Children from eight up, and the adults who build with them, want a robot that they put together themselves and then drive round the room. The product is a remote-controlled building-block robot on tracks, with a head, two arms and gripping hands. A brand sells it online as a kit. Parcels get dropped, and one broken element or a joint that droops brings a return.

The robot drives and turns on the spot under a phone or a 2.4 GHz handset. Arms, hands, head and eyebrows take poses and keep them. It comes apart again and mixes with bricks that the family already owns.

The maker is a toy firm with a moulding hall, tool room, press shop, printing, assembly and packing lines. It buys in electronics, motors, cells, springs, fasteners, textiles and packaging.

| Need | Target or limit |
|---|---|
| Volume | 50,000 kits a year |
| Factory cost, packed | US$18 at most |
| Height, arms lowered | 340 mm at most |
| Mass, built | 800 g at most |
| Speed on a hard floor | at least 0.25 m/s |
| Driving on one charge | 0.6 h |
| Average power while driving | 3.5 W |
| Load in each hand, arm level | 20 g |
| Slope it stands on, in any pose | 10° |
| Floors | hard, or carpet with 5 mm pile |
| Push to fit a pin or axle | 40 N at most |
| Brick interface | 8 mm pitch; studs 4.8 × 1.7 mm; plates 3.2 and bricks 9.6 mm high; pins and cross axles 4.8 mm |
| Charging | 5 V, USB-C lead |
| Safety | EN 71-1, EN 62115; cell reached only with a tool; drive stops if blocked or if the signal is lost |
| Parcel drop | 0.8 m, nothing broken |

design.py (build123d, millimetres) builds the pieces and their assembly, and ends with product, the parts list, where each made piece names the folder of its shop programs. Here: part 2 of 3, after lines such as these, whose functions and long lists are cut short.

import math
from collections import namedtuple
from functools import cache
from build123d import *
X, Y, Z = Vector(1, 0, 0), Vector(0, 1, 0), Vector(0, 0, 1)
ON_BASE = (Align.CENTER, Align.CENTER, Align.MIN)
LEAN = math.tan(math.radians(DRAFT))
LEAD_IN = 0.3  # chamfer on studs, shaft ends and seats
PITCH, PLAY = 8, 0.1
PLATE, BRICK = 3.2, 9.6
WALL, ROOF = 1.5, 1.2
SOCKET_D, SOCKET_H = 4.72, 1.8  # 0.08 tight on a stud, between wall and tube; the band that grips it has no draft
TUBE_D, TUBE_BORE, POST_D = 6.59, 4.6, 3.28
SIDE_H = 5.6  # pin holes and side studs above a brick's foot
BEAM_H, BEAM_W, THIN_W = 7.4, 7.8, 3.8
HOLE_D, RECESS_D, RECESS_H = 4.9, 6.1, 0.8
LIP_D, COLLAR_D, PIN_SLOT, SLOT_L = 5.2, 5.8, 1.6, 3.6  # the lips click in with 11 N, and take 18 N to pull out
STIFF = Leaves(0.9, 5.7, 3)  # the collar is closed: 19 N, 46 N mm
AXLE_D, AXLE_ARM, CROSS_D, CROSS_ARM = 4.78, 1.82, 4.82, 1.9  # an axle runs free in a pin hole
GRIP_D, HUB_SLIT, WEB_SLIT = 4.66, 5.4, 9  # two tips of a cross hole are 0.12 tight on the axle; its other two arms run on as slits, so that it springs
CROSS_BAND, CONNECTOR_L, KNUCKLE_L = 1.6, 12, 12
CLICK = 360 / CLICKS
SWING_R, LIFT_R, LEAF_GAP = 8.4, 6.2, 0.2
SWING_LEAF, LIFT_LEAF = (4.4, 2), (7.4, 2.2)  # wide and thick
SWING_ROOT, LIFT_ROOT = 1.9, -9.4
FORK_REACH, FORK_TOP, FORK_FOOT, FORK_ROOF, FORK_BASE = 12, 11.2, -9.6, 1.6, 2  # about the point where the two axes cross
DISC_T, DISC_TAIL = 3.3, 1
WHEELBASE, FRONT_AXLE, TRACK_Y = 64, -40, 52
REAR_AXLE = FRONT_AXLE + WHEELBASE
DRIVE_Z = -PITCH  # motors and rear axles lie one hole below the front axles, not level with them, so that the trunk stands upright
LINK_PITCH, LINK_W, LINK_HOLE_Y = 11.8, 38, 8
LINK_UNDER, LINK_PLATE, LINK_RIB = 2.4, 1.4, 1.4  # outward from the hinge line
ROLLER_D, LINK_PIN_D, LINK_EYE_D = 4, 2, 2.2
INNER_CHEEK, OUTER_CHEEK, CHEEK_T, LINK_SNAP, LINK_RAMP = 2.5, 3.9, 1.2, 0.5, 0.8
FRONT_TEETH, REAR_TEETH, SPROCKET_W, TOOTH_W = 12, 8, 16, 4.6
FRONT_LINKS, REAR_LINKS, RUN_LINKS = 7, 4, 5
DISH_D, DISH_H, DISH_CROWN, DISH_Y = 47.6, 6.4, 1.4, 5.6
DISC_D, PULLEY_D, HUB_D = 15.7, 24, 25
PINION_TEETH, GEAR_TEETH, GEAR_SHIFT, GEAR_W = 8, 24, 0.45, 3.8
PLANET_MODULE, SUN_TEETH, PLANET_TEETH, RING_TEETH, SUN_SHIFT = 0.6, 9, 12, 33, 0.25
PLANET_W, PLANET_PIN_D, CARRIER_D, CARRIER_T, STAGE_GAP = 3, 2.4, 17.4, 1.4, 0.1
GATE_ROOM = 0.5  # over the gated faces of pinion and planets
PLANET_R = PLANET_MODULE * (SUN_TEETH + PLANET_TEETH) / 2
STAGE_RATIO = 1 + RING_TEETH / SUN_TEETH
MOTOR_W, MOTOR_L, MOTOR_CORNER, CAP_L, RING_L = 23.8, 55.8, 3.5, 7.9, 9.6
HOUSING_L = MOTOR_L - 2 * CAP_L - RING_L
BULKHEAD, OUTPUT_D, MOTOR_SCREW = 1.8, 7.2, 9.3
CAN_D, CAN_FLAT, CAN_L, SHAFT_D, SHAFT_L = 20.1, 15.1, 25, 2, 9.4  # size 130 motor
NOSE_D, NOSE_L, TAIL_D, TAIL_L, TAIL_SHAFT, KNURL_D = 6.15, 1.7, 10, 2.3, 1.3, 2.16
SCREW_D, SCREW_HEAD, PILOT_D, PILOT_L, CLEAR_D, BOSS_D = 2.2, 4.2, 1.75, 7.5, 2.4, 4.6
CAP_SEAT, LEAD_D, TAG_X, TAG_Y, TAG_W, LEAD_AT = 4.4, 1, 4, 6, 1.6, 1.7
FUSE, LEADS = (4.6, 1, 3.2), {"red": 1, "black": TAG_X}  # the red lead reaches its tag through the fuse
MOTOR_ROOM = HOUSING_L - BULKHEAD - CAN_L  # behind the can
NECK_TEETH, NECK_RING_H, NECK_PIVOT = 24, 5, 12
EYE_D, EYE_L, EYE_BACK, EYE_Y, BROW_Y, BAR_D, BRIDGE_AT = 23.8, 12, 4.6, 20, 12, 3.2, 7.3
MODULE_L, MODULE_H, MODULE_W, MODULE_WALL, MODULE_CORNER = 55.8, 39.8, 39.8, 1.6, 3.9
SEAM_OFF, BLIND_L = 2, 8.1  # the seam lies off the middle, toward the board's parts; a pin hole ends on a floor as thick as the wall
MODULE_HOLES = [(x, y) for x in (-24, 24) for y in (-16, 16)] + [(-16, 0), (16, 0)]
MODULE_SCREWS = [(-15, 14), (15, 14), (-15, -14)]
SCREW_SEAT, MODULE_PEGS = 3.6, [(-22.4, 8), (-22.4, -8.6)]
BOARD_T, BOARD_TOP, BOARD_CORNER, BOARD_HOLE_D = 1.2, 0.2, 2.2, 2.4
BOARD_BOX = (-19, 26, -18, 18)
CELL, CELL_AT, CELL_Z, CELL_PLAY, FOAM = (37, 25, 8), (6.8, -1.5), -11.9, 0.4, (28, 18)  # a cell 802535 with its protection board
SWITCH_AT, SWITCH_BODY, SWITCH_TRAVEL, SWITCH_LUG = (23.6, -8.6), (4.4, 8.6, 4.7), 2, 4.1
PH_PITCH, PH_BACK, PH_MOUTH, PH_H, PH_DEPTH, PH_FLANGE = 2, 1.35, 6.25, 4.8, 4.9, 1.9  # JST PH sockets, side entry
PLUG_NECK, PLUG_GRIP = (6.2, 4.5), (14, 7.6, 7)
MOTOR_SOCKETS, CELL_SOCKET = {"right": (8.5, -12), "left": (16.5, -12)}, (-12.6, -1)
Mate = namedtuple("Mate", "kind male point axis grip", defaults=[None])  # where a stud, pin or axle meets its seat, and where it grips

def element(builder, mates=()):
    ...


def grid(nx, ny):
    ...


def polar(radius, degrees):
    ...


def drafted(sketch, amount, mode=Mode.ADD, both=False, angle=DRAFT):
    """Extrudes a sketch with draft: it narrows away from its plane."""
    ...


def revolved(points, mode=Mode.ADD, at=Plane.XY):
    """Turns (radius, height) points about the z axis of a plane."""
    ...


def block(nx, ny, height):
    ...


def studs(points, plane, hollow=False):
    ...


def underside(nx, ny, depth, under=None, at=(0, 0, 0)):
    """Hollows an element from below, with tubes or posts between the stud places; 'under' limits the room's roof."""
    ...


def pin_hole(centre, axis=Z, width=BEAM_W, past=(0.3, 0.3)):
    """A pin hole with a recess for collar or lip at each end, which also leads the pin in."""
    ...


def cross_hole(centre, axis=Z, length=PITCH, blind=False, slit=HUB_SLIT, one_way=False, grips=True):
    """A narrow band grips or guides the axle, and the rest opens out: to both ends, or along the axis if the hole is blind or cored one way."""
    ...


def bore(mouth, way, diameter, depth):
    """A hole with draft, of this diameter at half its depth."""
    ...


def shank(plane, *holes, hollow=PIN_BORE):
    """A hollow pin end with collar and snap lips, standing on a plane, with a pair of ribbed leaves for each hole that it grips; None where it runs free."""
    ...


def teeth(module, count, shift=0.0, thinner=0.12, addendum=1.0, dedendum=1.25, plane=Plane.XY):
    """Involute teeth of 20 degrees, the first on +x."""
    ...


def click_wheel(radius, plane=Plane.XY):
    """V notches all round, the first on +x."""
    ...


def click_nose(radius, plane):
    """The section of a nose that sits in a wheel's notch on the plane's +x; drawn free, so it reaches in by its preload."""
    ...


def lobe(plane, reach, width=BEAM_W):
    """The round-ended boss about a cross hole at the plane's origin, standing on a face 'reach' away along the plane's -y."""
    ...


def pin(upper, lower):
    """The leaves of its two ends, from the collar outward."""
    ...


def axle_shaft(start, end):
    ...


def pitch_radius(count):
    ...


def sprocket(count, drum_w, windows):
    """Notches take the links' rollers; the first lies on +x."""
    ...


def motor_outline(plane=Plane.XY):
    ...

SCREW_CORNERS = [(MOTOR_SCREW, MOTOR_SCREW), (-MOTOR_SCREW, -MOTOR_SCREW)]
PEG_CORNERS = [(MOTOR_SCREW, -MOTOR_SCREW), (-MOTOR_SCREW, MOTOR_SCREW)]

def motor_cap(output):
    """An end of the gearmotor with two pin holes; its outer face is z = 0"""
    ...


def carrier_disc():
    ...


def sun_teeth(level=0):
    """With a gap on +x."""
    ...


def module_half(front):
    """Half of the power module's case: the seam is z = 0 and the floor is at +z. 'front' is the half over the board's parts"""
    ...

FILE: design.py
def make_stud_pin():
    with BuildPart() as part:
        mates = shank(Plane((0, 0, 0), X, -Z), STIFF) + studs([(0, 0)], Plane.XY, hollow=True)
    return element(part, mates)


def make_socket_brick():
    """A brick 1 x 2 with a pin hole from end to end, in which the arm twists"""
    with BuildPart() as part:
        block(2, 1, BRICK)
        mates = underside(2, 1, SOCKET_H + 0.2) + studs(grid(2, 1), Plane.XY.offset(BRICK), hollow=True)
        mates += pin_hole((0, 0, SIDE_H), X, 2 * PITCH - 2 * PLAY)
    return element(part, mates)


def make_stiff_pin():
    """The elbow's pin: it holds a level forearm and its load, 26 N mm, even at the loose end of its tolerance"""
    return pin([STIFF], [STIFF])


def make_click_disc():
    """The wheel of the shoulder's swing. It lies on the torso round the fork's pin, and its peg keeps it from turning"""
    with BuildPart() as part:
        extrude(click_wheel(SWING_R), amount=DISC_T)
        revolved([(SWING_R + 0.1, DISC_T - 0.7), (SWING_R + 0.1, DISC_T), (SWING_R - 0.6, DISC_T)], Mode.SUBTRACT)  # leads the noses on
        with BuildSketch() as tail:
            with Locations((PITCH, 0)):
                Circle(BEAM_H / 2 - 0.4)
        extrude(tail.sketch, amount=DISC_TAIL)
        r, peg = HOLE_D / 2 + 0.02, Plane((PITCH, 0, 0))
        revolved([(0, 0), (r, 0), (r, -2), (r - 0.4, -2.6), (1.6, -2.6), (1.5, -0.3), (0, -0.3)], at=peg)
        revolved([(4.3, DISC_T), (4.4, WALL), (6.4, WALL), (6.5, DISC_T)], Mode.SUBTRACT)
        revolved([(0, 0), (COLLAR_D / 2 + 0.05, 0), (COLLAR_D / 2 + 0.05, DISC_T - 0.4), (COLLAR_D / 2 + 0.4, DISC_T), (0, DISC_T)], Mode.SUBTRACT)
    return element(part, [Mate("pin", True, Vector(PITCH, 0, -PITCH / 2), Z)])


SWING_NOSES = (-45, -135)
FORK_BACK, LEAF_END = DISC_T + 3 * PLAY - FORK_REACH, DISC_TAIL + 3 * PLAY - FORK_REACH
FORK_PIN, FORK_BORE = Plane((0, 0, -FORK_REACH), -Y, -Z), 2.7
FORK_SIDE, FORK_SLOT, FORK_CHEEK = 1.5 * PITCH - PLAY, PITCH / 2, LIFT_R - 1


def fork_rooms():
    """The slot for the lift's wheel, open to the front, and the rooms under the roots of the swing's leaves, open to the back."""
    with BuildPart(mode=Mode.PRIVATE) as slot:
        with BuildSketch(Plane.XY.offset(BEAM_W / 2)) as plan:
            Rectangle(2 * (FORK_SLOT + PLAY), 2 * FORK_CHEEK + 0.6)
        drafted(plan.sketch, FORK_BACK + FORK_BASE - BEAM_W / 2)
    with BuildPart(mode=Mode.PRIVATE) as under:
        with BuildSketch() as plan:
            with Locations((0, -BEAM_H / 2)):
                Rectangle(2 * (FORK_SIDE - WALL), PITCH, align=(Align.CENTER, Align.MAX))
        drafted(plan.sketch, SWING_ROOT)
    return slot.part, under.part


def make_shoulder_fork():
    """Swings on its own pin toward -z, and carries the lift's wheel on an axle between its cheeks; y is up. Two leaves under the cheeks
    click on the disc at 180 N mm, and one under the roof on the wheel at 135: a level arm with its load asks for 77"""
    front, eye, inside, roof = BEAM_W / 2, BEAM_H / 2, FORK_SIDE - WALL, FORK_TOP - FORK_ROOF
    upward = (Align.CENTER, Align.MIN)
    with BuildPart() as part:
        for reach, floor in ((front, FORK_CHEEK), (LEAF_END, FORK_FOOT)):  # solid in front, and a hood behind
            with BuildSketch() as shell:
                with Locations((0, FORK_FOOT)):
                    Rectangle(2 * FORK_SIDE, FORK_TOP - FORK_FOOT, align=upward)
                    Rectangle(2 * (FORK_SLOT + PLAY), -eye - FORK_FOOT, align=upward, mode=Mode.SUBTRACT)
                with Locations((0, floor)):
                    Rectangle(2 * inside, roof - floor, align=upward, mode=Mode.SUBTRACT)
            drafted(shell.sketch, reach)
        for width, reach in ((2 * inside + 1, -front), (2 * (FORK_SLOT + WALL), FORK_BACK)):  # cheeks, and their webs down to the base
            with BuildSketch() as cheeks:
                with Locations((0, -eye)):
                    Rectangle(width, FORK_CHEEK + eye, align=upward)
            drafted(cheeks.sketch, reach)
        add(fork_rooms(), mode=Mode.SUBTRACT)

        for angle in SWING_NOSES:
            radial = Plane((0, 0, SWING_ROOT), polar(1, angle), Z)
            with BuildSketch(radial) as section:
                with Locations((SWING_R + LEAF_GAP - 0.1, 0)):
                    Rectangle(SWING_LEAF[1], SWING_LEAF[0], align=(Align.MIN, Align.CENTER))
            drafted(section.sketch, LEAF_END - SWING_ROOT)
            extrude(click_nose(SWING_R, radial), amount=LEAF_END - SWING_ROOT)
        with BuildSketch() as section:
            with Locations((LIFT_ROOT, LIFT_R + LEAF_GAP)):
                Rectangle(front - LIFT_ROOT, LIFT_LEAF[1], align=Align.MIN)
            with Locations((LIFT_ROOT, (FORK_CHEEK + roof) / 2)):
                Rectangle(WALL, roof - FORK_CHEEK + 1, align=(Align.MAX, Align.CENTER))
        drafted(section.sketch, LIFT_LEAF[0] / 2, both=True)
        extrude(click_nose(LIFT_R, Plane((front - PLAY, 0, 0), Y, X)), amount=-PLATE)

        revolved([(0, -FORK_REACH), (COLLAR_D / 2, -FORK_REACH), (COLLAR_D / 2, FORK_BACK), (0, FORK_BACK)])
        revolved([(0, -FORK_REACH), (FORK_BORE / 2, -FORK_REACH), (FORK_BORE / 2 - 0.04, FORK_BACK), (0, FORK_BACK)], Mode.SUBTRACT)
        mates = shank(FORK_PIN, None, None, hollow=FORK_BORE)
        for way in (X, -X):  # only one cheek grips the axle, so that a child's thumb can push it home
            mates += cross_hole(way * PITCH, way, one_way=True, grips=way == X)
        mates += studs(grid(3, 2), Plane((0, FORK_TOP - PLAY, -PITCH / 2), X, Y))
    return element(part, mates)


def make_axle_pin():
    """A friction pin with an axle end."""
    with BuildPart() as part:
        mates = shank(Plane((0, 0, 0), X, -Z), STIFF)
        with Locations((0, 0, -RECESS_H / 2)):
            Cylinder(COLLAR_D / 2, RECESS_H / 2 + PLAY, align=ON_BASE)
        add(axle_shaft(-0.4, BEAM_W))
    return element(part, mates + [Mate("axle", True, Z * PITCH / 2, Z)])


def make_knob():
    """A pad of the thumb: a barrel on a cross hole, with a smaller lobe toward +x that is cored out from below."""
    height, lobe_at = 11.8, (5.6, 0)
    with BuildPart() as part:
        for at, r, top in (((0, 0), 4.4, height), (lobe_at, 3.5, height - 1)):
            with BuildPart(mode=Mode.PRIVATE) as barrel:
                revolved([(0, 0), (r, 0), (r - 2 * top * LEAN, top), (0, top)], at=Plane((*at, 0)))
                fillet(barrel.edges().sort_by(Axis.Z)[-1], r / 3)
            add(barrel.part)
        bore((lobe_at[0] + 0.3, 0, 0), Z, 3.6, height - 2.6)
        mates = cross_hole((0, 0, height / 2), length=height)
    return element(part, mates)


def make_sleeve():
    with BuildPart() as part:
        with BuildSketch() as plan:
            Circle(BEAM_H / 2 + 0.1)
        drafted(plan.sketch, BEAM_W / 2, both=True)
        mates = pin_hole((0, 0, 0))
    return element(part, mates)


LINK_WINDOW = (2.5, 7.4, OUTER_CHEEK + CHEEK_T + 0.3)  # the plate's bridge from x to x, between windows of this half width
CHEEK_ROOT, CHEEK_TOP = 4.7, 1.6  # beyond its root an outer cheek stands free of the bridge, and springs over the next link's pin


def make_track_link():
    """Hinge pins at x = 0, their eyes at x = LINK_PITCH, the tread toward +z. Two links click together with about 10 N."""
    r, half, top, gap = ROLLER_D / 2, LINK_W / 2, LINK_UNDER + LINK_PLATE, 0.2
    start, end, window = LINK_WINDOW
    middle, rib = LINK_PITCH / 2, 1.0
    with BuildPart() as part:
        with BuildSketch(Plane.XY.offset(LINK_UNDER)) as tread:
            with Locations((middle, 0)):
                Rectangle(LINK_PITCH - 2 * gap, LINK_W)
                Rectangle(LINK_PITCH, 2 * window, mode=Mode.SUBTRACT)
            with Locations(((start + end) / 2, 0)):
                Rectangle(end - start, 2 * window)
        extrude(tread.sketch, amount=LINK_PLATE)
        with BuildSketch(Plane.XY.offset(top)) as shape:
            with Locations((1.3, (half + window) / 2), (LINK_PITCH - 1.3, (half + window) / 2)):
                Rectangle(rib, half - window)
            Polygon((middle - 0.6, 11.2), (middle + 0.6, 11.2), (LINK_PITCH - 1, half), (LINK_PITCH - 2.1, half), (middle, 12.4), (2.1, half), (1, half), align=None)
            with Locations((middle, LINK_HOLE_Y)):
                Circle(3.5)
            mirror(about=Plane.XZ)
            with Locations((start + 1.4, 0), (end - 0.9, 0)):
                Rectangle(rib, 2 * window + 0.6)
            add(tread.sketch.moved(Pos(0, 0, -LINK_UNDER)), mode=Mode.INTERSECT)
        extrude(shape.sketch, amount=LINK_RIB)
        with Locations((middle, LINK_HOLE_Y, 0), (middle, -LINK_HOLE_Y, 0)):
            Cylinder(HOLE_D / 2, 2 * top, align=ON_BASE, mode=Mode.SUBTRACT)
        Cylinder(r, 2 * (INNER_CHEEK + CHEEK_T), rotation=(90, 0, 0))
        for side in (1, -1):
            with BuildSketch(Plane.XZ.offset(side * INNER_CHEEK)) as shape:
                Polygon((0, -r), (CHEEK_ROOT - 0.5, 0), (CHEEK_ROOT - 0.5, LINK_UNDER), (start, LINK_UNDER), (0, r), align=None)
            extrude(shape.sketch, amount=side * CHEEK_T)
            with BuildSketch(Plane.XZ.offset(side * OUTER_CHEEK)) as shape:
                Polygon((LINK_PITCH, -r), (LINK_PITCH, r), (end, CHEEK_TOP), (CHEEK_ROOT - 1, CHEEK_TOP), (CHEEK_ROOT - 1, 0), (CHEEK_ROOT, -0.6), align=None)
                with Locations((LINK_PITCH, 0)):
                    Circle(r)
                    Circle(LINK_EYE_D / 2, mode=Mode.SUBTRACT)
            extrude(shape.sketch, amount=side * CHEEK_T)
            with BuildPart(mode=Mode.PRIVATE) as ramp:  # round the eye's free half, it spreads the cheek over the next link's pin
                ring = [(r - LINK_RAMP, OUTER_CHEEK), (r + LINK_RAMP, OUTER_CHEEK), (r + LINK_RAMP, OUTER_CHEEK + 2 * LINK_SNAP)]
                revolved(ring, at=Plane((LINK_PITCH, 0, 0), X, -Y * side))
                with Locations((LINK_PITCH - LINK_EYE_D / 2, 0, 0)):
                    Box(LINK_PITCH, LINK_W, LINK_PITCH, align=(Align.MIN, Align.CENTER, Align.CENTER), mode=Mode.INTERSECT)
            add(ramp.part, mode=Mode.SUBTRACT)
            with BuildSketch(Plane.XZ.offset(side * INNER_CHEEK)) as root:  # ties both cheeks to each other and to the bridge
                Polygon((start + 0.5, 0), (CHEEK_ROOT, 0), (CHEEK_ROOT, LINK_UNDER), (start + 0.5, LINK_UNDER), align=None)
            extrude(root.sketch, amount=side * (OUTER_CHEEK + CHEEK_T - INNER_CHEEK))
            tip, pin_r = OUTER_CHEEK + LINK_SNAP, LINK_PIN_D / 2
            revolved([(0, 0), (pin_r, 0), (pin_r, tip - 0.1), (pin_r - 0.15, tip), (0, tip)], at=Plane((0, 0, 0), X, Y * side))
            with BuildSketch() as bevel:  # on the pin's leading side; the side that the track pulls on stays square
                Polygon((0, side * tip), (-pin_r - 0.1, side * (tip - LINK_SNAP)), (-pin_r - 0.1, side * tip), align=None)
            extrude(bevel.sketch, amount=pin_r, both=True, mode=Mode.SUBTRACT)
    return element(part)


def make_large_sprocket():
    return sprocket(FRONT_TEETH, 2 * DISH_Y - 0.8, 8)


def make_small_sprocket():
    return sprocket(REAR_TEETH, SPROCKET_W - 0.6, 4.4)


def make_dish():
    rim, crown, hub = DISH_D / 2, DISC_D / 2 - 1, SPROCKET_W / 2 - DISH_Y
    with BuildPart() as part:
        with BuildSketch(Plane.XZ):
            with BuildLine():
                Polyline((rim - 1.8, 0), (rim, 0), (rim, 0.8))
                ThreePointArc((rim, 0.8), (15.5, 4.3), (crown, DISH_H))
                Polyline((crown, DISH_H), (0, DISH_H), (0, hub), (3.6, hub), (3.7, DISH_H - DISH_CROWN), (crown, DISH_H - DISH_CROWN))
                ThreePointArc((crown, DISH_H - DISH_CROWN), (15, 3), (rim - 1.8, 0))
            make_face()
        revolve(axis=Axis.Z)
        mates = cross_hole((0, 0, (hub + DISH_H) / 2), slit=WEB_SLIT)
    return element(part, mates)


def make_hub_cap():
    with BuildPart() as part:
        Cylinder(DISC_D / 2, PLATE, align=ON_BASE)
        chamfer(part.edges().sort_by(Axis.Z)[-1], 0.3)
        revolved([(3.7, 0), (DISC_D / 2 - 1.3, 0), (DISC_D / 2 - 1.3, SOCKET_H), (3.7, SOCKET_H)], Mode.SUBTRACT)
        with Locations(*grid(2, 2)):
            Cylinder(SOCKET_D / 2, SOCKET_H, align=ON_BASE, mode=Mode.SUBTRACT)
        mates = cross_hole((0, 0, PLATE / 2))
    return element(part, mates)


def make_pulley():
    r, h = PULLEY_D / 2, THIN_W / 2
    with BuildPart() as part:
        upper = [(3.7, h), (3.8, 0.8), (r - 1.5, 0.8), (r - 1.4, h), (r - 0.3, h), (r, h - 0.3)]
        revolved([(0, h), *upper, *[(u, -z) for u, z in reversed(upper)], (0, -h)])
        with PolarLocations(7.2, 6):
            Cylinder(HOLE_D / 2, THIN_W, mode=Mode.SUBTRACT)
        mates = cross_hole((0, 0, 0))
    return element(part, mates)


def make_rear_hub():
    r, h = HUB_D / 2, 7.4
    with BuildPart() as part:
        revolved([(0, 0), (3.9, 0), (4, h - 2.6), (r - 3.2, h - 2.6), (r - 3, 2), (r - 1.5, 1.4), (r - 1.4, 0), (r, 0), (r - 0.1, 2.6), (r - 0.9, 3), (r - 1, h - 1.4), (r - 1.6, h - 0.8), (5.4, h - 0.8), (5.2, h), (4, h), (3.8, h - 0.6), (0, h - 0.6)])
        with BuildSketch(Plane.XY.offset(h)) as notches:
            with PolarLocations(r - 0.2, 6):
                Circle(1.9)
        drafted(notches.sketch, -(h - 3.4), Mode.SUBTRACT)
        mates = cross_hole((0, 0, h / 2))
    return element(part, mates)


def make_gear_8():
    with BuildPart() as part:
        extrude(teeth(1, PINION_TEETH, GEAR_SHIFT, addendum=0.7, dedendum=1.2), amount=GEAR_W + 1.2)
        mates = cross_hole((0, 0, 2.5), slit=CROSS_D)
    return element(part, mates)


def gear_24(outline):
    with BuildPart() as part:
        extrude(outline, amount=GEAR_W)
        revolved([(3.8, 2), (8.6, 2), (8.7, GEAR_W), (3.8, GEAR_W)], Mode.SUBTRACT)
        revolved([(0, 0), (3.8, 0), (3.7, BEAM_W), (0, BEAM_W)])
        with PolarLocations(6.2, 4, 45):
            Cylinder(1.4, 2 * GEAR_W, mode=Mode.SUBTRACT)
        mates = cross_hole((0, 0, BEAM_W / 2), slit=WEB_SLIT)
    return element(part, mates)


def make_gear_24():
    """Shifted inward, to mesh with the pinion."""
    return gear_24(teeth(1, GEAR_TEETH, -GEAR_SHIFT, addendum=1.1, dedendum=0.95))


def make_follower_gear_24():
    """Shifted outward like the pinion, to mesh with the idler at 24: contact ratio 1.45, backlash 0.24"""
    return gear_24(teeth(1, GEAR_TEETH, GEAR_SHIFT, addendum=0.7, dedendum=1.35))


def make_motor_front_cap():
    return motor_cap(True)


def make_motor_back_cap():
    return motor_cap(False)


def make_ring_gear():
    """The gearmotor's middle section, toothed inside for both stages"""
    toothed = 2 * PLANET_W + CARRIER_T + 4 * STAGE_GAP
    with BuildPart() as part:
        drafted(motor_outline(), RING_L)
        extrude(teeth(PLANET_MODULE, RING_TEETH, -SUN_SHIFT, -0.1, 1.25, 0.5), amount=RING_L, mode=Mode.SUBTRACT)
        revolved([(0, toothed), (10.6, toothed), (10.7, RING_L), (0, RING_L)], Mode.SUBTRACT)
        for x, y in SCREW_CORNERS + PEG_CORNERS:
            bore((x, y, RING_L), -Z, CLEAR_D, RING_L)
    return element(part)


LUG_AT = MOTOR_L / 2 - CAP_L - RING_L


def make_motor_housing():
    """The motor's tube, from the bulkhead at z = 0 toward +z, with a lug of three pin holes on its +y side"""
    inside = CAN_D + 0.9
    with BuildPart() as part:
        drafted(motor_outline(Plane.XY.offset(LUG_AT)), -LUG_AT)
        drafted(motor_outline(Plane.XY.offset(LUG_AT)), HOUSING_L - LUG_AT)
        with BuildSketch(Plane.XY.offset(LUG_AT)) as lug:
            with Locations((0, 2 * PITCH)):
                SlotCenterToCenter(2 * PITCH, BEAM_H)
                Rectangle(2 * PITCH + 2, 5, align=(Align.CENTER, Align.MAX))
        drafted(lug.sketch, BEAM_W / 2, both=True)
        with BuildSketch(Plane.XY.offset(HOUSING_L)) as room:
            RectangleRounded(inside, inside, 9)
        drafted(room.sketch, BULKHEAD - HOUSING_L, Mode.SUBTRACT)
        with BuildSketch(Plane.XY.offset(BULKHEAD)) as ribs:  # on the motor's flats
            with GridLocations(5, CAN_FLAT + 3.2, 2, 2):
                Rectangle(1.4, 3)
        drafted(ribs.sketch, 14)
        r = NOSE_D / 2 - 0.02  # 0.04 tight on the motor's nose
        revolved([(0, 0), (r, 0), (r, BULKHEAD - LEAD_IN), (r + LEAD_IN, BULKHEAD), (0, BULKHEAD)], Mode.SUBTRACT)
        for x, y in SCREW_CORNERS:
            bore((x, y, 0), Z, PILOT_D, PILOT_L)
            bore((-x, y, HOUSING_L), -Z, PILOT_D, PILOT_L)
        with Locations(*[(-x, y, HOUSING_L - 3) for x, y in PEG_CORNERS]):
            Cylinder(CLEAR_D / 2, 3, align=ON_BASE, mode=Mode.SUBTRACT)
        with Locations(*[(x, y, -2.5) for x, y in PEG_CORNERS]):
            Cone(CLEAR_D / 2 - 0.15, CLEAR_D / 2 - 0.05, 2.5, align=ON_BASE)
        with Locations(*[(-x, MOTOR_W / 2 - 2, HOUSING_L) for x in LEADS.values()]):
            Box(LEAD_D + 0.2, 6, 2 * (MOTOR_ROOM - LEAD_AT + LEAD_D / 2 + 0.2), mode=Mode.SUBTRACT)  # the leads' ways out
        mates = [m for x in (-PITCH, 0, PITCH) for m in pin_hole((x, 2 * PITCH, LUG_AT))]
    return element(part, mates)


def make_motor_pinion():
    with BuildPart() as part:
        extrude(sun_teeth(), amount=PLANET_W - GATE_ROOM)
        r = SHAFT_D / 2 - 0.02  # 0.04 tight on the shaft, whose knurl bites into it
        revolved([(0, 0), (r + LEAD_IN, 0), (r, LEAD_IN), (r, PLANET_W), (0, PLANET_W)], Mode.SUBTRACT)
    return element(part)


def make_planet():
    with BuildPart() as part:
        extrude(teeth(PLANET_MODULE, PLANET_TEETH, -SUN_SHIFT, 0.08, 1.0, 1.0), amount=PLANET_W - GATE_ROOM)
        Cylinder(PLANET_PIN_D / 2 + 0.1, PLANET_W, align=ON_BASE, mode=Mode.SUBTRACT)
    return element(part)


def make_sun_carrier():
    """The first stage's carrier, with the second stage's sun; it runs on the motor's shaft"""
    with BuildPart() as part:
        carrier_disc()
        extrude(sun_teeth(CARRIER_T), amount=PLANET_W + STAGE_GAP)
        Cylinder(SHAFT_D / 2 + 0.1, CARRIER_T + PLANET_W + 1, align=ON_BASE, mode=Mode.SUBTRACT)
    return element(part)


def make_output_carrier():
    """The second stage's carrier, with the axle socket"""
    top = CARRIER_T + CAP_L + 0.2
    with BuildPart() as part:
        carrier_disc()
        r = OUTPUT_D / 2
        revolved([(0, CARRIER_T), (r, CARRIER_T), (r - CAP_L * LEAN, top - 0.3), (r - 0.4, top), (0, top)])
        mates = cross_hole((0, 0, top - BEAM_W / 2), blind=True)
    return element(part, mates)


def make_dc_motor():
    """Can and end bell of a size 130 motor, with its two solder tags; the face is z = 0."""
    with BuildPart() as part:
        with BuildSketch() as shape:
            Circle(CAN_D / 2)
            Rectangle(CAN_D, CAN_FLAT, mode=Mode.INTERSECT)
        extrude(shape.sketch, amount=-CAN_L)
        Cylinder(NOSE_D / 2, NOSE_L, align=ON_BASE)
        with Locations((0, 0, -CAN_L - TAIL_L)):
            Cylinder(TAIL_D / 2, TAIL_L, align=ON_BASE)
            with Locations((TAG_X, TAG_Y, 0), (-TAG_X, TAG_Y, 0)):
                Box(TAG_W, 0.4, TAIL_L, align=ON_BASE)
        with Locations((0, 0, -CAN_L - TAIL_L)):
            Cylinder(SHAFT_D / 2 + 0.03, TAIL_L + CAN_L + NOSE_L, align=ON_BASE, mode=Mode.SUBTRACT)
    return element(part)


def make_dc_motor_shaft():
    with BuildPart() as part:
        r, tail = SHAFT_D / 2, -CAN_L - TAIL_L - TAIL_SHAFT
        revolved([(0, tail), (r, tail), (r, SHAFT_L - LEAD_IN), (r - LEAD_IN, SHAFT_L), (0, SHAFT_L)])
        with BuildSketch(Plane.XY.offset(BULKHEAD + 2 * STAGE_GAP + 0.2)) as knurl:
            Polygon(*[polar(SHAFT_D / 2 - 0.05 if k % 2 else KNURL_D / 2, k * 15) for k in range(24)], align=None)
        extrude(knurl.sketch, amount=PLANET_W - GATE_ROOM - 0.4)
    return element(part)


def make_motor_fuse():
    """Soldered to one tag and warmed by the end bell: it carries 0.6 A, and opens on a stalled motor before that is at 60 degrees"""
    with BuildPart() as part:
        Box(*FUSE, align=(Align.MIN, Align.CENTER, Align.MAX))
    return element(part)


def make_lead_sleeve():
    """Shrunk on a lead inside the housing, and too thick for its slot: it takes the pull off the solder tag"""
    with BuildPart() as part:
        Cylinder(LEAD_D / 2 + 0.6, 3, align=ON_BASE)
        Cylinder(LEAD_D / 2, 3, align=ON_BASE, mode=Mode.SUBTRACT)
    return element(part)


def screw(length):
    """A pan-head tapping screw 2.2."""
    r, head = SCREW_D / 2, SCREW_HEAD / 2
    with BuildPart() as part:
        revolved([(0, -length), (0.2, -length), (r, 1.76 - length), (r, 0), (head, 0), (head, 1.06), (1.4, 1.83), (0, 1.83)])
        with Locations((0, 0, 1.83)):
            Box(2.2, 0.5, 1.8, mode=Mode.SUBTRACT)
            Box(0.5, 2.2, 1.8, mode=Mode.SUBTRACT)
    return element(part)


def make_short_screw():
    return screw(9.5)


def make_long_screw():
    return screw(19)


def make_turntable():
    """The toothed neck ring on its pin hole, with two lobes in front and the head's pivot behind."""
    with BuildPart() as part:
        extrude(teeth(1, NECK_TEETH, addendum=0.9, dedendum=0.7), amount=NECK_RING_H)
        revolved([(0, NECK_RING_H), (11, NECK_RING_H), (10.8, NECK_RING_H + 1.4), (3.9, NECK_RING_H + 1.4), (3.7, BEAM_W), (0, BEAM_W)])
        revolved([(3.7, 0), (9.6, 0), (9.5, NECK_RING_H - 0.4), (3.8, NECK_RING_H - 0.4)], Mode.SUBTRACT)
        mates = pin_hole((0, 0, BEAM_W / 2))
        for x, y, z in ((-PITCH, 7.6, NECK_PIVOT - 1.4), (-PITCH, -7.6, NECK_PIVOT - 1.4), (PITCH, 0, NECK_PIVOT - PLAY)):
            lobe(Plane((x, y, z), Y, X), z - NECK_RING_H)
            mates += pin_hole((x, y, z), X)
    return element(part, mates)


def make_eye():
    """A rim round a shallow cone, facing +z, on a pin hole; the bridge's socket faces +x."""
    r, back = EYE_D / 2, EYE_BACK
    with BuildPart() as part:
        revolved([(0, PLAY), (3.7, PLAY), (3.8, EYE_L - 3.6), (r - 2.6, EYE_L - 2.4), (r - 1.5, EYE_L - 2.4), (r - 1.4, back), (r, back), (r - 0.1, EYE_L - 0.3), (r - 0.4, EYE_L), (r - 2.2, EYE_L), (r - 2.3, EYE_L - 0.9), (3.4, EYE_L - 2), (0, EYE_L - 2)])
        with BuildSketch(Plane.XY.offset(EYE_L - 2.2)) as boss:
            with Locations((r - 4.4, 0)):
                Rectangle(7.8, 5.6)
        drafted(boss.sketch, back - EYE_L + 2.2)
        mates = pin_hole((0, 0, PITCH / 2), past=(0.3, 4))
        revolved([(0, r - 4.5), (BAR_D / 2, r - 4.5), (BAR_D / 2, r + 1), (0, r + 1)], Mode.SUBTRACT, Plane((0, 0, BRIDGE_AT), Y, X))
    return element(part, mates + [Mate("bar", False, Z * PITCH, Z), Mate("bar", False, Vector(r - 2, 0, BRIDGE_AT), X)])


def make_pupil():
    with BuildPart() as part:
        r = RECESS_D / 2 + 0.04
        revolved([(0, 0.1), (r - 0.3, 0.1), (r, 0.4), (r, 2), (0, 2)])
        with Locations((0, 0, 2)):
            Box(4, 4, 0.8, rotation=(0, 0, 45), align=ON_BASE)
            Cylinder(1.4, 1.6, align=ON_BASE)
    return element(part, [Mate("bar", True, Vector(), Z)])


def make_eye_bridge():
    half, r, free = EYE_Y - EYE_D / 2 + 4.3, BAR_D / 2 + 0.02, EYE_Y - EYE_D / 2 - PLAY
    with BuildPart() as part:
        upper = [(r - 0.3, half), (r, half - 0.3), (r, free), (2.6, free), (2.6, free - 1.6), (2.1, free - 1.6)]
        revolved([(0, half), *upper, *[(u, -z) for u, z in reversed(upper)], (0, -half)])
    return element(part, [Mate("bar", True, Z * side * (EYE_Y - EYE_D / 2 + 2), Z) for side in (1, -1)])


def make_aerial():
    """A foot with a peg toward -z and a rod along +x."""
    with BuildPart() as part:
        r = TUBE_BORE / 2 + 0.03
        revolved([(0, -3), (r - 0.3, -3), (r, -2.7), (r, 0), (5, 0), (5, 1.8), (2.4, 2.2), (2.2, 4.8), (1.4, 5.6), (0, 5.6)])
        revolved([(0, -4), (1.2, -4), (1.2, 1), (0, 1)], Mode.SUBTRACT)
        revolved([(0, 0), (1.4, 0), (1.3, 21), (0.8, 21.6), (0, 21.6)], at=Plane((0, 0, 3.7), Y, Vector(1, 0, 0.17)))
    return element(part, [Mate("bar", True, Vector(), Z)])


def make_module_front():
    return module_half(True)


def make_module_back():
    return module_half(False)

def poles(count):
    return [(k - (count - 1) / 2) * PH_PITCH for k in range(count)]


def make_board():
    """Radio, charger and motor driver"""
    x0, x1, y0, y1 = BOARD_BOX
    with BuildPart() as part:
        with BuildSketch():
            with Locations(((x0 + x1) / 2, (y0 + y1) / 2)):
                RectangleRounded(x1 - x0, y1 - y0, BOARD_CORNER)
            legs = [(x + u, y, 0.75) for x, y in MOTOR_SOCKETS.values() for u in poles(2)] + [(CELL_SOCKET[0], CELL_SOCKET[1] + u, 0.75) for u in poles(3)]
            legs += [(SWITCH_AT[0], SWITCH_AT[1] + u, d) for u, d in [*((u, 0.9) for u in poles(3)), (-SWITCH_LUG, 1.5), (SWITCH_LUG, 1.5)]]
            for x, y, d in legs + [(x, y, BOARD_HOLE_D) for x, y in MODULE_SCREWS]:
                with Locations((x, y)):
                    Circle(d / 2, mode=Mode.SUBTRACT)
        extrude(amount=BOARD_T)
    return element(part)


def plug_nose(count, mode, play=0, tight=0):
    """The part of a JST PH plug that goes into its socket, with its key; its flanks are the friction lock."""
    with Locations((PH_MOUTH, 0, 0.6)):
        Box(PH_DEPTH, count * PH_PITCH + 0.7 + tight, 3.4, align=(Align.MAX, Align.CENTER, Align.MIN), mode=mode)
        Box(PH_DEPTH, 1.2 + play, 3.9 + play, align=(Align.MAX, Align.CENTER, Align.MIN), mode=mode)


def socket(count):
    """The legs stand along y at the origin, cut short after soldering, and the mouth faces +x."""
    with BuildPart() as part:
        with Locations((-PH_BACK, 0, 0)):
            Box(PH_BACK + PH_MOUTH, count * PH_PITCH + 1.9, PH_H, align=(Align.MIN, Align.CENTER, Align.MIN))
        plug_nose(count, Mode.SUBTRACT, play=0.4)
        with Locations(*[(0, y, -2.4) for y in poles(count)]):
            Cylinder(0.33, 2.4, align=ON_BASE)
    return element(part)


def make_motor_socket():
    return socket(2)


def make_motor_plug():
    """With a ribbed grip moulded over it, which stands out of the module's case and takes the pull off the crimps."""
    case, middle = MODULE_H / 2 + MOTOR_SOCKETS["left"][1] + 2 * PLAY, (0, 0, PH_H / 2)
    forward = (Align.MIN, Align.CENTER, Align.CENTER)
    with BuildPart() as part:
        plug_nose(2, Mode.ADD, tight=0.06)
        with Locations(middle):
            with Locations((PH_MOUTH, 0, 0)):
                Box(case - PH_MOUTH, *PLUG_NECK, align=forward)
            with Locations((case, 0, 0)):
                Box(*PLUG_GRIP, align=forward)
            with Locations((case + PLUG_GRIP[0] / 2, 0, PLUG_GRIP[2] / 2), (case + PLUG_GRIP[0] / 2, 0, -PLUG_GRIP[2] / 2)):
                with GridLocations(3, 0, 3, 1):
                    Box(1.4, PLUG_GRIP[1], 1, mode=Mode.SUBTRACT)
    return element(part)


def make_cell_socket():
    return socket(3)


def make_cell_plug():
    with BuildPart() as part:
        plug_nose(3, Mode.ADD, tight=0.06)
        with Locations((PH_MOUTH, 0, 0.2)):
            Box(PH_FLANGE, 3 * PH_PITCH + 1.8, 4.5, align=(Align.MIN, Align.CENTER, Align.MIN))
    return element(part)


def make_power_switch():
    """An angled slide switch; the slider stands out toward +x."""
    with BuildPart() as part:
        Box(*SWITCH_BODY, align=ON_BASE)
        with Locations((0.3, 0, SWITCH_BODY[2] / 2)):
            Box(2.6, 4 + SWITCH_TRAVEL + 0.1, 3.1, mode=Mode.SUBTRACT)
            with Locations((2, 0, 0)):
                Box(2, 2 + SWITCH_TRAVEL + 0.1, 2.1, mode=Mode.SUBTRACT)
        for places, r in ((poles(3), 0.38), ((-SWITCH_LUG, SWITCH_LUG), 0.2)):
            with Locations(*[(0, y, -2.4) for y in places]):
                Cylinder(r, 2.4, align=ON_BASE)
    return element(part)


def make_power_switch_slider():
    with BuildPart() as part:
        with Locations((0.3, 0, SWITCH_BODY[2] / 2)):
            Box(2.5, 4, 3)
            Box(5.9, 2, 2, align=(Align.MIN, Align.CENTER, Align.CENTER))
    return element(part)


def make_cell():
    with BuildPart() as part:
        Box(*CELL, align=ON_BASE)
        fillet(part.edges().filter_by(Axis.X), 2)
    return element(part)


def make_foam_pad():
    """Squeezed from 4 to 2.9 between the cell and the board; it keeps the cell off the soldered legs."""
    with BuildPart() as part:
        Box(*FOAM, BOARD_TOP - BOARD_T - CELL_Z - CELL[2], align=ON_BASE)
    return element(part)

# ---------------------------------------------------------------- putting it together

FINISH = {
    "blue": "#6b9bd6 plastic",
    "white": "#f2f2f2 plastic",
    "orange": "#f0641e plastic",
    "black": "#1c1c1e plastic",
    "grey": "#58595b plastic",
    "light grey": "#c4c5c7 plastic",
    "navy": "#1f3db5 plastic",
    "tan": "#d9c595 plastic",
}
Copy = namedtuple("Copy", "name shape place body")
COPIES, SHAPES, JOINTS, JOINS, COUPLES, CABLES = [], {}, [], [], [], []


@cache
def solid_of(shape):
    return globals()["make_" + shape.lower().replace(" ", "_")]()


def place(at=(0, 0, 0), up=Z, along=None):
    return Plane(at, x_dir=along or (Y if abs(up.X) > 0.9 else X), z_dir=up).location


def heading(degrees):
    return Vector(polar(1, degrees))


def raised(degrees):
    """A direction in the side view, from +x toward +z."""
    return heading(degrees).rotate(Axis.X, 90)


def turned(frame, direction):
    return (frame * Pos(direction)).position - frame.position


class Build:
    """Elements in the order in which they go on. Places are given in 'frame'; 'way' is the side that an element comes from."""

    def __init__(self, name, frame, body="chassis"):
        self.name, self.frame, self.body, self.steps = name, frame, body, []

    def step(self, names, way, travel):
        self.steps.append({"put": names, "from": tuple(turned(self.frame, way)), "travel": travel} if self.steps else {"put": names})

    def new(self, shape, colour, where, body=None):
        piece = f"{shape} {colour}".strip()
        SHAPES[piece] = (shape, colour)
        name = f"{piece}-{sum(c.name.rpartition('-')[0] == piece for c in COPIES) + 1}"
        COPIES.append(Copy(name, shape, self.frame * where, body or self.body))
        return name

    def put(self, shape, colour, at, up=Z, along=None, way=None, body=None, travel=12):
        name = self.new(shape, colour, place(at, up, along), body)
        self.step([name], way or up, travel)
        return name

    def pin(self, at, way, **more):
        return self.put("Friction pin", "black", at, way, **more)

    def long_pin(self, collar, long_end, way=None, **more):
        return self.put("Long friction pin", "navy", collar, long_end, way=way or long_end, travel=20, **more)

    def stud_pin(self, at, up, **more):
        return self.put("Stud pin", "light grey", at, up, **more)

    def aside(self, name, frame=None, body=None):
        return Build(name, frame or self.frame, body or self.body)

    def fit(self, group, way, travel=14):
        self.steps.append({"group": group.name, "steps": group.steps})
        first = all("group" in s for s in self.steps)
        self.steps.append({"put": ["@" + group.name]} if first else {"put": ["@" + group.name], "from": tuple(turned(self.frame, way)), "travel": travel})


def hinge(name, on, frame, at, axis, **more):
    """A joint whose moving body bears its name."""
    JOINTS.append({"name": name, "type": "hinge", "on": on, "moves": name, "at": tuple((frame * Pos(at)).position), "axis": tuple(turned(frame, axis)), **more})
    return name


def couple(follows, drive, ratio, *between):
    COUPLES.append({"follows": follows, "drive": drive, "ratio": ratio, "between": list(between)})


def swung(frame, at, axis, degrees):
    return frame * Pos(at) * Location((0, 0, 0), axis, degrees)


SIDES, OTHER = {"left": -1, "right": 1}, {"left": "right", "right": "left"}

# The lower rear axle makes up for its smaller sprocket, so the trunk's weight stands over the middle of the tracks.
FRONT_R, REAR_R = pitch_radius(FRONT_TEETH), pitch_radius(REAR_TEETH)
CENTRES = math.hypot(WHEELBASE, DRIVE_Z)
RUN_PHASE = math.degrees(math.asin((math.sqrt(CENTRES**2 - (FRONT_R - REAR_R) ** 2) - RUN_LINKS * LINK_PITCH) / (FRONT_R + REAR_R)))
TILT = math.degrees(math.asin((FRONT_R - REAR_R) * math.cos(math.radians(RUN_PHASE)) / CENTRES) + math.atan(DRIVE_Z / WHEELBASE))
AXLE_HEIGHT = FRONT_R * math.cos(math.radians(RUN_PHASE)) + LINK_UNDER + LINK_PLATE + LINK_RIB
TRUNK = Pos(FRONT_AXLE, 0, AXLE_HEIGHT) * Rot(0, TILT, 0) * Pos(-FRONT_AXLE, 0, 0)  # its z = 0 is the front axles' level

# Places on the 8 mm grid of the trunk
MOTOR_X = {"left": REAR_AXLE - 2 * PITCH, "right": REAR_AXLE - 5 * PITCH}
IDLER_X, GEAR_Y = REAR_AXLE - 3 * PITCH, 36.1
SPINE_X, CHEST_X, DECK_Z = -24, -28, 172
WAIST_FOOT = DRIVE_Z + 2 * PITCH  # on the motors' lugs
BRACE_FOOT, BRACE_HEAD = Vector(16, 0, 24), Vector(-8, 0, 56)  # three holes by four, for a beam of six
MODULE_Z, NECK_X, NECK_Z, SHOULDER_Y, SHOULDER_Z = 136, 8, 184, 48, 168
UPPER_ARM_L, ELBOW_BACK, WRIST = 80, 28, 24

GUARD_RISE, FIN_FALL, COLLAR_FALL = 24, 18, 9
HEAD_TURN, HEAD_TILT = 39, -7.4
KNOB_TURN = -90
BROW_ANGLE = {"left": 14, "right": 42}
Pose = namedtuple("Pose", "swing lift twist elbow fingers thumb")
ARM_POSE = {"left": Pose(CLICK, 5 * CLICK, 74, 93, (-35, 72), 66), "right": Pose(-4 * CLICK, 6 * CLICK, 24, 55, (0, 57), 52)}


def gearmotor(robot, side, s, phase):
    """Built from the housing outward; the frame's z points out of the output face, and its y is up. 'phase' is the output's angle."""
    frame = TRUNK * place((MOTOR_X[side], s * MOTOR_L / 2, DRIVE_Z), s * Y, -s * X)
    unit = robot.aside(f"{side} gearmotor", frame)
    bulkhead = -CAP_L - RING_L
    face, first = bulkhead - BULKHEAD, bulkhead + 2 * STAGE_GAP
    second = first + PLANET_W + CARRIER_T + 2 * STAGE_GAP

    def close(shape, z, out, screw_shape):
        unit.put(shape, "grey", (0, 0, z), -out, -X * out.Z, out)
        for x, y in SCREW_CORNERS:
            unit.put(screw_shape, "", (-x * out.Z, y, z - out.Z * CAP_SEAT), out, travel=24)

    rotor, middle, output = (hinge(f"{side} {n}", "chassis", frame, (0, 0, 0), Z) for n in ("rotor", "first carrier", "output"))
    housing = unit.put("Motor housing", "grey", (0, 0, bulkhead), -Z, -X)
    can, shaft = unit.new("DC motor", "", Pos(0, 0, face)), unit.new("DC motor shaft", "", Pos(0, 0, face), rotor)
    unit.step([can, shaft], -Z, 45)
    fuse = unit.put("Motor fuse", "", (TAG_W / 2 - TAG_X, TAG_Y, face - CAN_L), way=-Z)
    for x in LEADS.values():
        unit.put("Lead sleeve", "", (x, TAG_Y + 0.6, face - CAN_L - LEAD_AT), Y, way=-Z)
    close("Motor back cap", -MOTOR_L, -Z, "Short screw")
    sun = unit.put("Motor pinion", "white", (0, 0, first), along=heading(phase * STAGE_RATIO**2), body=rotor)
    ring = unit.put("Ring gear", "grey", (0, 0, bulkhead))
    JOINS.extend([[can, housing, "press"], [fuse, can, "solder"], [sun, shaft, "press"]])
    for stage, (level, sun_body, carrier_body, shape) in enumerate(((first, rotor, middle, "Sun carrier"), (second, middle, output, "Output carrier")), 1):
        angle = phase * STAGE_RATIO ** (2 - stage)
        for k in range(3):
            at = heading(angle + 120 * k) * PLANET_R + Z * level
            body = hinge(f"{side} planet {stage}{'abc'[k]}", carrier_body, frame, at, Z)
            planet = unit.put("Planet", "white", at, along=heading(angle * (1 - RING_TEETH / PLANET_TEETH)), body=body)
            couple(body, carrier_body, -RING_TEETH / PLANET_TEETH, planet, ring)
        couple(sun_body, body, -STAGE_RATIO * PLANET_TEETH / RING_TEETH, sun, planet)
        sun = unit.put(shape, "white", (0, 0, level + PLANET_W + STAGE_GAP), along=heading(angle), body=carrier_body)
    close("Motor front cap", 0, Z, "Long screw")
    return unit, can, shaft


DRIVES, WHEELS, HANDS, LIMBS, FOLLOWERS, TRACKS = [], [], [], [], [], {}


def chassis(robot):
    """Two side frames pinned to the gearmotors, with axles, gears and wheels."""
    # The motors
    lead, ratio = TILT - RUN_PHASE, GEAR_TEETH / PINION_TEETH  # the rear axle's angle sets those of all its gears
    pinion_angle = {side: 180 / PINION_TEETH * (s < 0) + s * lead * ratio for side, s in SIDES.items()}
    motors = {side: gearmotor(robot, side, s, -s * pinion_angle[side]) for side, s in SIDES.items()}
    for side in SIDES:
        robot.fit(motors[side][0], Z, 40)
    for side, s in SIDES.items():
        out = s * Y
        for x in (MOTOR_X["right"] - PITCH, MOTOR_X["right"] + PITCH, MOTOR_X["left"] - PITCH, MOTOR_X["left"] + PITCH):
            if (side, x) != ("right", IDLER_X):  # that hole is the idler gear's bearing
                robot.pin((x, s * 28, DRIVE_Z), out)
        front = hinge(f"{side} idler", "chassis", TRUNK, (FRONT_AXLE, s * TRACK_Y, 0), Y)
        rear = hinge(f"{side} track", "chassis", TRUNK, (REAR_AXLE, s * TRACK_Y, DRIVE_Z), Y)
        front_spin, rear_spin = raised(TILT + RUN_PHASE), raised(lead)
        frame = robot.aside(f"{side} side frame")
        frame.put("Cranked beam 3x10", "black", (FRONT_AXLE, s * 32, 0), -Y, X)
        frame.long_pin((-32, s * 28, 0), -out)
        frame.put("Beam 4", "black", (-56, s * 24, 0), out, way=-out, travel=20)
        frame.put("Axle 6 with stop", "black", (FRONT_AXLE, s * 20.1, 0), out, front_spin, -out, front, 52)
        frame.put("Friction pin", "navy", (-48, s * 20, 0), -out)
        frame.put("Bent beam 2x3", "black", (-48, s * 16, 0), Y, X, -out)
        frame.pin((REAR_AXLE + PITCH, s * 28, DRIVE_Z), -out)
        frame.put("Beam 2", "black", (REAR_AXLE, s * 24, DRIVE_Z), out, way=-out)
        frame.put("Axle 6 with stop", "black", (REAR_AXLE, s * 20.1, DRIVE_Z), out, rear_spin, -out, rear, 52)
        if side == "right":  # its motor lies further ahead; the idler gear's axle runs in the beam and in the other motor's cap
            body = hinge("idler gear", "chassis", TRUNK, (IDLER_X, s * GEAR_Y, DRIVE_Z), Y)
            mesh = raised(180 / GEAR_TEETH - lead)
            frame.put("Axle 3 with collar", "tan", (IDLER_X, s * 20.1, DRIVE_Z), out, mesh, -out, body, 20)
            robot.put("Axle 5", "black", (-48, -20, -PITCH), Y, travel=20)
        robot.fit(frame, out, 30)

        output = f"{side} output"
        gear = robot.put(*(("Follower gear 24", "tan") if side == "right" else ("Gear 24", "grey")), (REAR_AXLE, s * GEAR_Y, DRIVE_Z), out, rear_spin, body=rear, travel=36)
        if side == "right":
            idler = robot.put("Gear 24", "grey", (IDLER_X, s * GEAR_Y, DRIVE_Z), out, mesh, body=body)
            couple(body, rear, -1, idler, gear)
            gear, driver = idler, body
        else:
            driver = rear
        robot.put("Axle 3", "light grey", (MOTOR_X[side], s * 20.1, DRIVE_Z), out, raised(pinion_angle[side]), body=output, travel=28)
        pinion = robot.put("Gear 8", "grey", (MOTOR_X[side], s * GEAR_Y, DRIVE_Z), out, raised(pinion_angle[side]), body=output)
        couple(output, driver, -s * ratio, pinion, gear)
        DRIVES.append({"joint": rear, "by": list(motors[side][1:]), "rated": 0.05, "peak": 0.09, "speed": 1100})

        wheel = lambda shape, colour, x, y, up, along, body: robot.put(shape, colour, (x, s * y, DRIVE_Z if body == rear else 0), up, along, out, body, 36)
        wheel("Pulley", "black", FRONT_AXLE, TRACK_Y - DISH_Y - DISH_H - THIN_W / 2, out, front_spin, front)
        wheel("Dish", "blue", FRONT_AXLE, TRACK_Y - DISH_Y, -out, front_spin, front)
        large = wheel("Large sprocket", "blue", FRONT_AXLE, TRACK_Y, out, front_spin, front)
        wheel("Dish", "blue", FRONT_AXLE, TRACK_Y + DISH_Y, out, front_spin, front)
        wheel("Hub cap", "black", FRONT_AXLE, TRACK_Y + DISH_Y + DISH_H, out, front_spin, front)
        small = wheel("Small sprocket", "blue", REAR_AXLE, TRACK_Y, out, rear_spin, rear)
        wheel("Rear hub", "black", REAR_AXLE, TRACK_Y + SPROCKET_W / 2, out, rear_spin, rear)
        WHEELS.append((side, front, large, rear, small))


def track(robot, side, s):
    """The links' hinges lie in the sprockets' notches and at even steps along both runs."""
    on = lambda x, radius, degrees: Vector(x + radius * math.sin(math.radians(degrees)), s * TRACK_Y, -radius * math.cos(math.radians(degrees)))
    rear = [on(REAR_AXLE, REAR_R, TILT - RUN_PHASE + k * 360 / REAR_TEETH) + Z * DRIVE_Z for k in range(REAR_LINKS + 1)]
    front = [on(FRONT_AXLE, FRONT_R, TILT + RUN_PHASE + (k - FRONT_LINKS) * 360 / FRONT_TEETH) for k in range(FRONT_LINKS + 1)]
    run = lambda a, b: [a + (b - a) * k / RUN_LINKS for k in range(1, RUN_LINKS)]
    hinges = rear + run(rear[-1], front[0]) + front + run(front[-1], rear[0])
    links = []
    for a, b in zip(hinges, hinges[1:] + hinges[:1]):
        along = (b - a).normalized()
        links.append(robot.put("Track link", "black", a, Y.cross(along), along, travel=8))
    JOINS.extend([a, b, "snap"] for a, b in zip(links, links[1:] + links[:1]))
    TRACKS[side] = links


def waist(robot):
    """A column of upright beams with a cladding of plates and tiles."""
    rows = (SPINE_X, -16, -8, 0)
    for x in (*rows, 16):
        robot.long_pin((x, -4, WAIST_FOOT), Y, -Y)
    for side, s in SIDES.items():
        out = s * Y
        robot.put("Spine beam 13", "white", (SPINE_X, s * 8, WAIST_FOOT), Y, Z, out)
        if s < 0:
            for z in (40, 104):
                robot.long_pin((SPINE_X, -4, z), Y)
            robot.put("Spine beam 13", "white", (SPINE_X, 0, WAIST_FOOT + PITCH), Y, Z, Y, travel=20)
        for x in rows[1:]:
            robot.put("Beam 14", "light grey", (x, s * 8, WAIST_FOOT), out, Z)
        robot.put("Beam 4", "black", (16, s * 8, WAIST_FOOT), out, Z)
        if s < 0:  # a diagonal between the column's two sides keeps it from racking
            for end in (BRACE_FOOT, BRACE_HEAD):
                robot.long_pin(end - Y * 4, Y)
            robot.put("Beam 6", "black", BRACE_FOOT, Y, BRACE_HEAD - BRACE_FOOT, travel=20)
        for x in (0, 16):
            robot.pin((x, s * 12, 32), out)
        robot.put("Beam 3", "black", (0, s * 16, 32), out)
        for x in (-16, 0):
            robot.stud_pin((x, s * 12, 56), out)
        robot.put("Tile 1x3", "white", (-8, s * 12, 56), out)
        for x in (-16, -8):
            robot.long_pin((x, s * 12, 48), out)
        robot.put("Beam 3", "light grey", (-16, s * 16, 48), out, travel=20)
        post = robot.aside(f"{side} fin post")
        post.put("Beam 2", "blue", (8, s * 16, 48), out, Z)
        for z in (48, 56):
            post.pin((8, s * 20, z), out)
        post.put("Sleeve", "blue", (8, s * 24, 56), out)
        post.put("Beam 5", "blue", (SPINE_X, s * 24, 48), out)
        robot.fit(post, out)
        robot.put("Axle pin", "grey", (0, s * 12, 64), out)
        robot.pin((0, s * 12, 96), out)
        robot.put("Waist beam 5", "white", (0, s * 16, 64), out, Z)
        robot.stud_pin((4, s * 16, 88), X)
        for shape, x in (("Brick 1x2", 4), ("Plate 1x2", 4 + BRICK), ("Tile 1x2", 4 + BRICK + PLATE)):
            robot.put(shape, "light grey", (x, s * 16, 92), X, Z)
        for x in (-16, -8):
            for z in (72, 88):
                robot.stud_pin((x, s * 12, z), out)
        robot.put("Plate 2x5", "white", (-12, s * 12, 80), out, Z)  # under the tiles it ties two uprights together
        panel = robot.aside(f"{side} waist panel")
        panel.put("Plate 1x5", "white", (SPINE_X, s * 12, 80), out, Z)
        panel.put("Tile 2x4", "white", (-20, s * (12 + PLATE), 84), out, Z)
        robot.fit(panel, out)
        robot.put("Tile 1x4", "white", (-8, s * (12 + PLATE), 76), out, Z)
        robot.put("Vent 1x2", "white", (-20, s * (12 + PLATE), 64), out)
    for y in (-8, 0, 8):
        for z in (72, 80, 88):
            robot.stud_pin((CHEST_X, y, z), -X)
        if y:
            robot.put("Stud pin", "white", (CHEST_X, y, 64), -X)
        robot.put(*(("Grille 1x2", "blue") if y else ("Cheek slope 1x2", "white")), (CHEST_X, y, 76), -X, -Z)


def panel_on_connector(robot, name, frame, shape, colour, roll, hand, way):
    """A small fairing on an axle in a connector; the frame's z is the connector's pin hole, and its x points to the panel."""
    group = robot.aside(name, frame)
    group.put(shape, "blue", (0, 0, 0))
    group.put("Axle 2", "light grey", (CONNECTOR_L - PITCH, 0, 0), X, Y)
    group.put(f"Fairing {hand}", colour, (CONNECTOR_L, 0, 0), roll, X, X)
    robot.fit(group, way)


def guards(robot):
    for side, s in SIDES.items():
        out = s * Y
        robot.put("Friction pin", "navy", (SPINE_X, s * 28, 48), out)
        robot.put(f"Track guard {side}", "blue", (SPINE_X, s * 28, 48), out, raised(GUARD_RISE))
        robot.pin((0, s * 28, 48), out)
        panel_on_connector(robot, f"{side} fin", swung(TRUNK, (0, s * 32, 48), Y, FIN_FALL) * place(up=-Y), "Connector", "blue", Y, OTHER[side], out)


def wire(colour, *stations):
    """A lead on the chassis, through (frame, point, direction)."""
    through = [["chassis", tuple((frame * Pos(point)).position), tuple(turned(frame, way))] for frame, point, way in stations]
    CABLES.append({"d": LEAD_D, "finish": f"{colour} plastic", "through": through})


MODULE = TRUNK * place((0, -SEAM_OFF, MODULE_Z), -Y)
WIRE_Z = BOARD_TOP + PH_H / 2


def power_module(robot):
    # Board and cell in a screwed case, with switch and charging socket to the back
    unit, card = robot.aside("power module", MODULE), robot.aside("fitted board", MODULE)
    board = card.put("Board", "", (0, 0, BOARD_TOP - BOARD_T))
    outlets = [card.put("Motor socket", "", (*at, BOARD_TOP), Z, -Y) for at in MOTOR_SOCKETS.values()]
    JOINS.extend([outlet, board, "solder"] for outlet in outlets)
    inlet = card.put("Cell socket", "", (*CELL_SOCKET, BOARD_TOP), Z, -X)
    at = Pos(*SWITCH_AT, BOARD_TOP)
    switch, slider = card.new("Power switch", "", at), card.new("Power switch slider", "", at * Pos(0, SWITCH_TRAVEL / 2, 0), "power switch")
    card.step([switch, slider], Z, 12)
    JOINTS.append({"name": "power switch", "type": "slide", "on": "chassis", "moves": "power switch", "at": tuple((MODULE * at).position), "axis": tuple(turned(MODULE, Y)), "range": [-SWITCH_TRAVEL, 0], "holds_by": [slider, switch]})
    JOINS.extend([[inlet, board, "solder"], [switch, board, "solder"], [card.put("Cell plug", "", (*CELL_SOCKET, BOARD_TOP), Z, -X, -X), inlet, "press"]])

    unit.put("Module back", "light grey", (0, 0, 0), -Z)
    cell = unit.put("Cell", "", (*CELL_AT, CELL_Z), travel=16)
    JOINS.append([unit.put("Foam pad", "", (*CELL_AT, CELL_Z + CELL[2])), cell, "glue"])
    unit.fit(card, Z)
    unit.put("Module front", "light grey", (0, 0, 0), travel=24)
    for x, y in MODULE_SCREWS:
        unit.put("Short screw", "", (x, y, SCREW_SEAT), travel=30)
    for outlet, at in zip(outlets, MOTOR_SOCKETS.values()):  # the motors are plugged in while the module is in the hand
        JOINS.append([unit.put("Motor plug", "", (*at, BOARD_TOP), Z, -Y, -Y), outlet, "press"])
    plug_end, cell_end = CELL_SOCKET[0] - PH_MOUTH - PH_FLANGE, CELL_AT[0] - CELL[0] / 2
    for colour, u in zip(("red", "yellow", "black"), poles(3)):
        y, z = CELL_SOCKET[1] + u, CELL_Z + CELL[2] - 2
        wire(colour, (MODULE, (cell_end, y, z), -X), (MODULE, (plug_end, y, z), -X), (MODULE, (plug_end - 4.2, y, (z + WIRE_Z) / 2), Z), (MODULE, (plug_end, y, WIRE_Z), X))
    return unit


def motor_leads():
    # A flat twin lead from each motor, in between the waist's struts, past the diagonal and up the back to the plug
    tag_y, gap, beside = CAP_L + RING_L + BULKHEAD + CAN_L + LEAD_AT - MOTOR_L / 2, 8, 5
    grip_y, grip_end = -SEAM_OFF - WIRE_Z, MODULE_Z - MODULE_H / 2 - 2 * PLAY - PLUG_GRIP[0]
    for side, (x, _) in MOTOR_SOCKETS.items():
        s = -SIDES[side]  # the tags lie at the end away from the output
        for colour, at in LEADS.items():
            k = s * math.copysign(LEAD_D / 2, at - sum(LEADS.values()) / 2)
            tag, level = MOTOR_X[side] + s * at, 23 - k
            way = [((tag, s * tag_y, DRIVE_Z + TAG_Y), Z), ((tag, s * tag_y, 14), Z)]
            if MOTOR_X[side] < 0:
                way += [((tag + 8, s * tag_y, level), X), ((gap - 6, s * tag_y, level), X)]
            way += [((gap + k, s * 10, level), -s * Y), ((gap + k, s * beside, level + 5), Z), ((gap + k, s * beside, 64), Z)]
            way += [((x + k, grip_y, grip_end - 8), Z), ((x + k, grip_y, grip_end), Z)]
            wire(colour, *[(TRUNK, *station) for station in way])


def torso(robot):
    """The frame goes together from left to right, round the power module."""
    for side, s in SIDES.items():
        out = s * Y
        for x, z in ((-16, 104), (0, 104), (-16, 112), (-8, 112)):
            robot.long_pin((x, s * 12, z), out)
        robot.put("Beam 7", "light grey", (SPINE_X, s * 16, 104), out, travel=20)
        robot.put("Beam 5", "blue", (-16, s * 16, 112), out, travel=20)
    core = power_module(robot)
    robot.fit(core, X, 70)
    top = robot.aside("deck beams")
    top.put("Alternating beam 7", "blue", (SPINE_X, 0, SHOULDER_Z), Y)
    for x in (-8, 8):
        top.long_pin((x, -4, SHOULDER_Z), Y, -Y)
    for s in SIDES.values():
        out = s * Y
        top.put("Alternating beam 7", "blue", (SPINE_X, s * 8, SHOULDER_Z), out)
        for x in (SPINE_X, 24):
            top.long_pin((x, s * 12, SHOULDER_Z), out)
        top.put("Alternating beam 5", "blue", (SPINE_X, s * 16, SHOULDER_Z), out, travel=20)
        top.put("Beam 5", "blue", (24, s * 16, 160), out, Z, travel=20)
    for side, s in SIDES.items():
        out = s * Y
        for x, y in MODULE_HOLES:
            (robot.long_pin if (x, y) in ((-24, 16), (16, 0)) else robot.pin)((x, s * 20, MODULE_Z + y), out)
        if s > 0:
            robot.fit(top, Y, 60)
        robot.put("Frame 7x9", "blue", (0, s * 24, MODULE_Z), out, travel=20)
        for z in (112, MODULE_Z):
            robot.put("Beam 5", "blue", (-16, s * 24, z), out, travel=20)
    for side, s in SIDES.items():
        out = s * Y
        for x, z, colour in ((SPINE_X, 136, "black"), (-8, 136, "black"), (0, 136, "navy"), (8, 104, "black")):
            robot.put("Friction pin", colour, (x, s * 28, z), out)
        # This pin goes on through the frame and carries the back end of the deck's side beam
        robot.put("Long friction pin", "black", (8, s * 28, SHOULDER_Z), -out, way=out, travel=20)
        robot.put("Beam 5", "blue", (SPINE_X, s * 32, 136), out, Z)
        robot.put("Bent beam 3x5", "orange", (0, s * 32, 136), -Y, Z, out)
        robot.put("Axle pin", "tan", (8, s * 28, 136), out)
        robot.put("Beam 5 with cross hole", "blue", (8, s * 32, 136), out, Z)
        robot.put("Beam 3", "blue", (16, s * 32, 128), out, Z)

        flank = robot.aside(f"{side} flank")
        flank.put("Flank beam 7", "blue", (-32, s * 32, 112), Y)
        flank.put("Friction pin", "navy", (-24, s * 32, 116))
        flank.long_pin((-8, s * 32, 116), Z)
        flank.put("Beam 5", "blue", (-32, s * 32, 120), travel=20)
        flank.put("Friction pin", "navy", (0, s * 32, 124))
        flank.put("Flank beam 4", "blue", (-16, s * 32, 128), Y, way=Z)
        for x in (0, 16):
            robot.long_pin((x, s * 28, 112), out)
        robot.fit(flank, out, 20)
        robot.put("Beam 3", "blue", (0, s * 40, 112), out)
        for x in (-16, 8):
            robot.stud_pin((x, s * 36, 128), out)
        robot.put("Curved slope 4x2", "blue", (-4, s * 36, 124), out, -Z)
        panel_on_connector(robot, f"{side} skirt", TRUNK * place((8, s * 32, 104), out, -X), "Connector", "blue", Z, side, out)

        for z in (160, 168):
            robot.stud_pin((SPINE_X, s * 36, z), out)
        for z in (128, 144, 160):
            robot.stud_pin((CHEST_X, s * 24, z), -X)
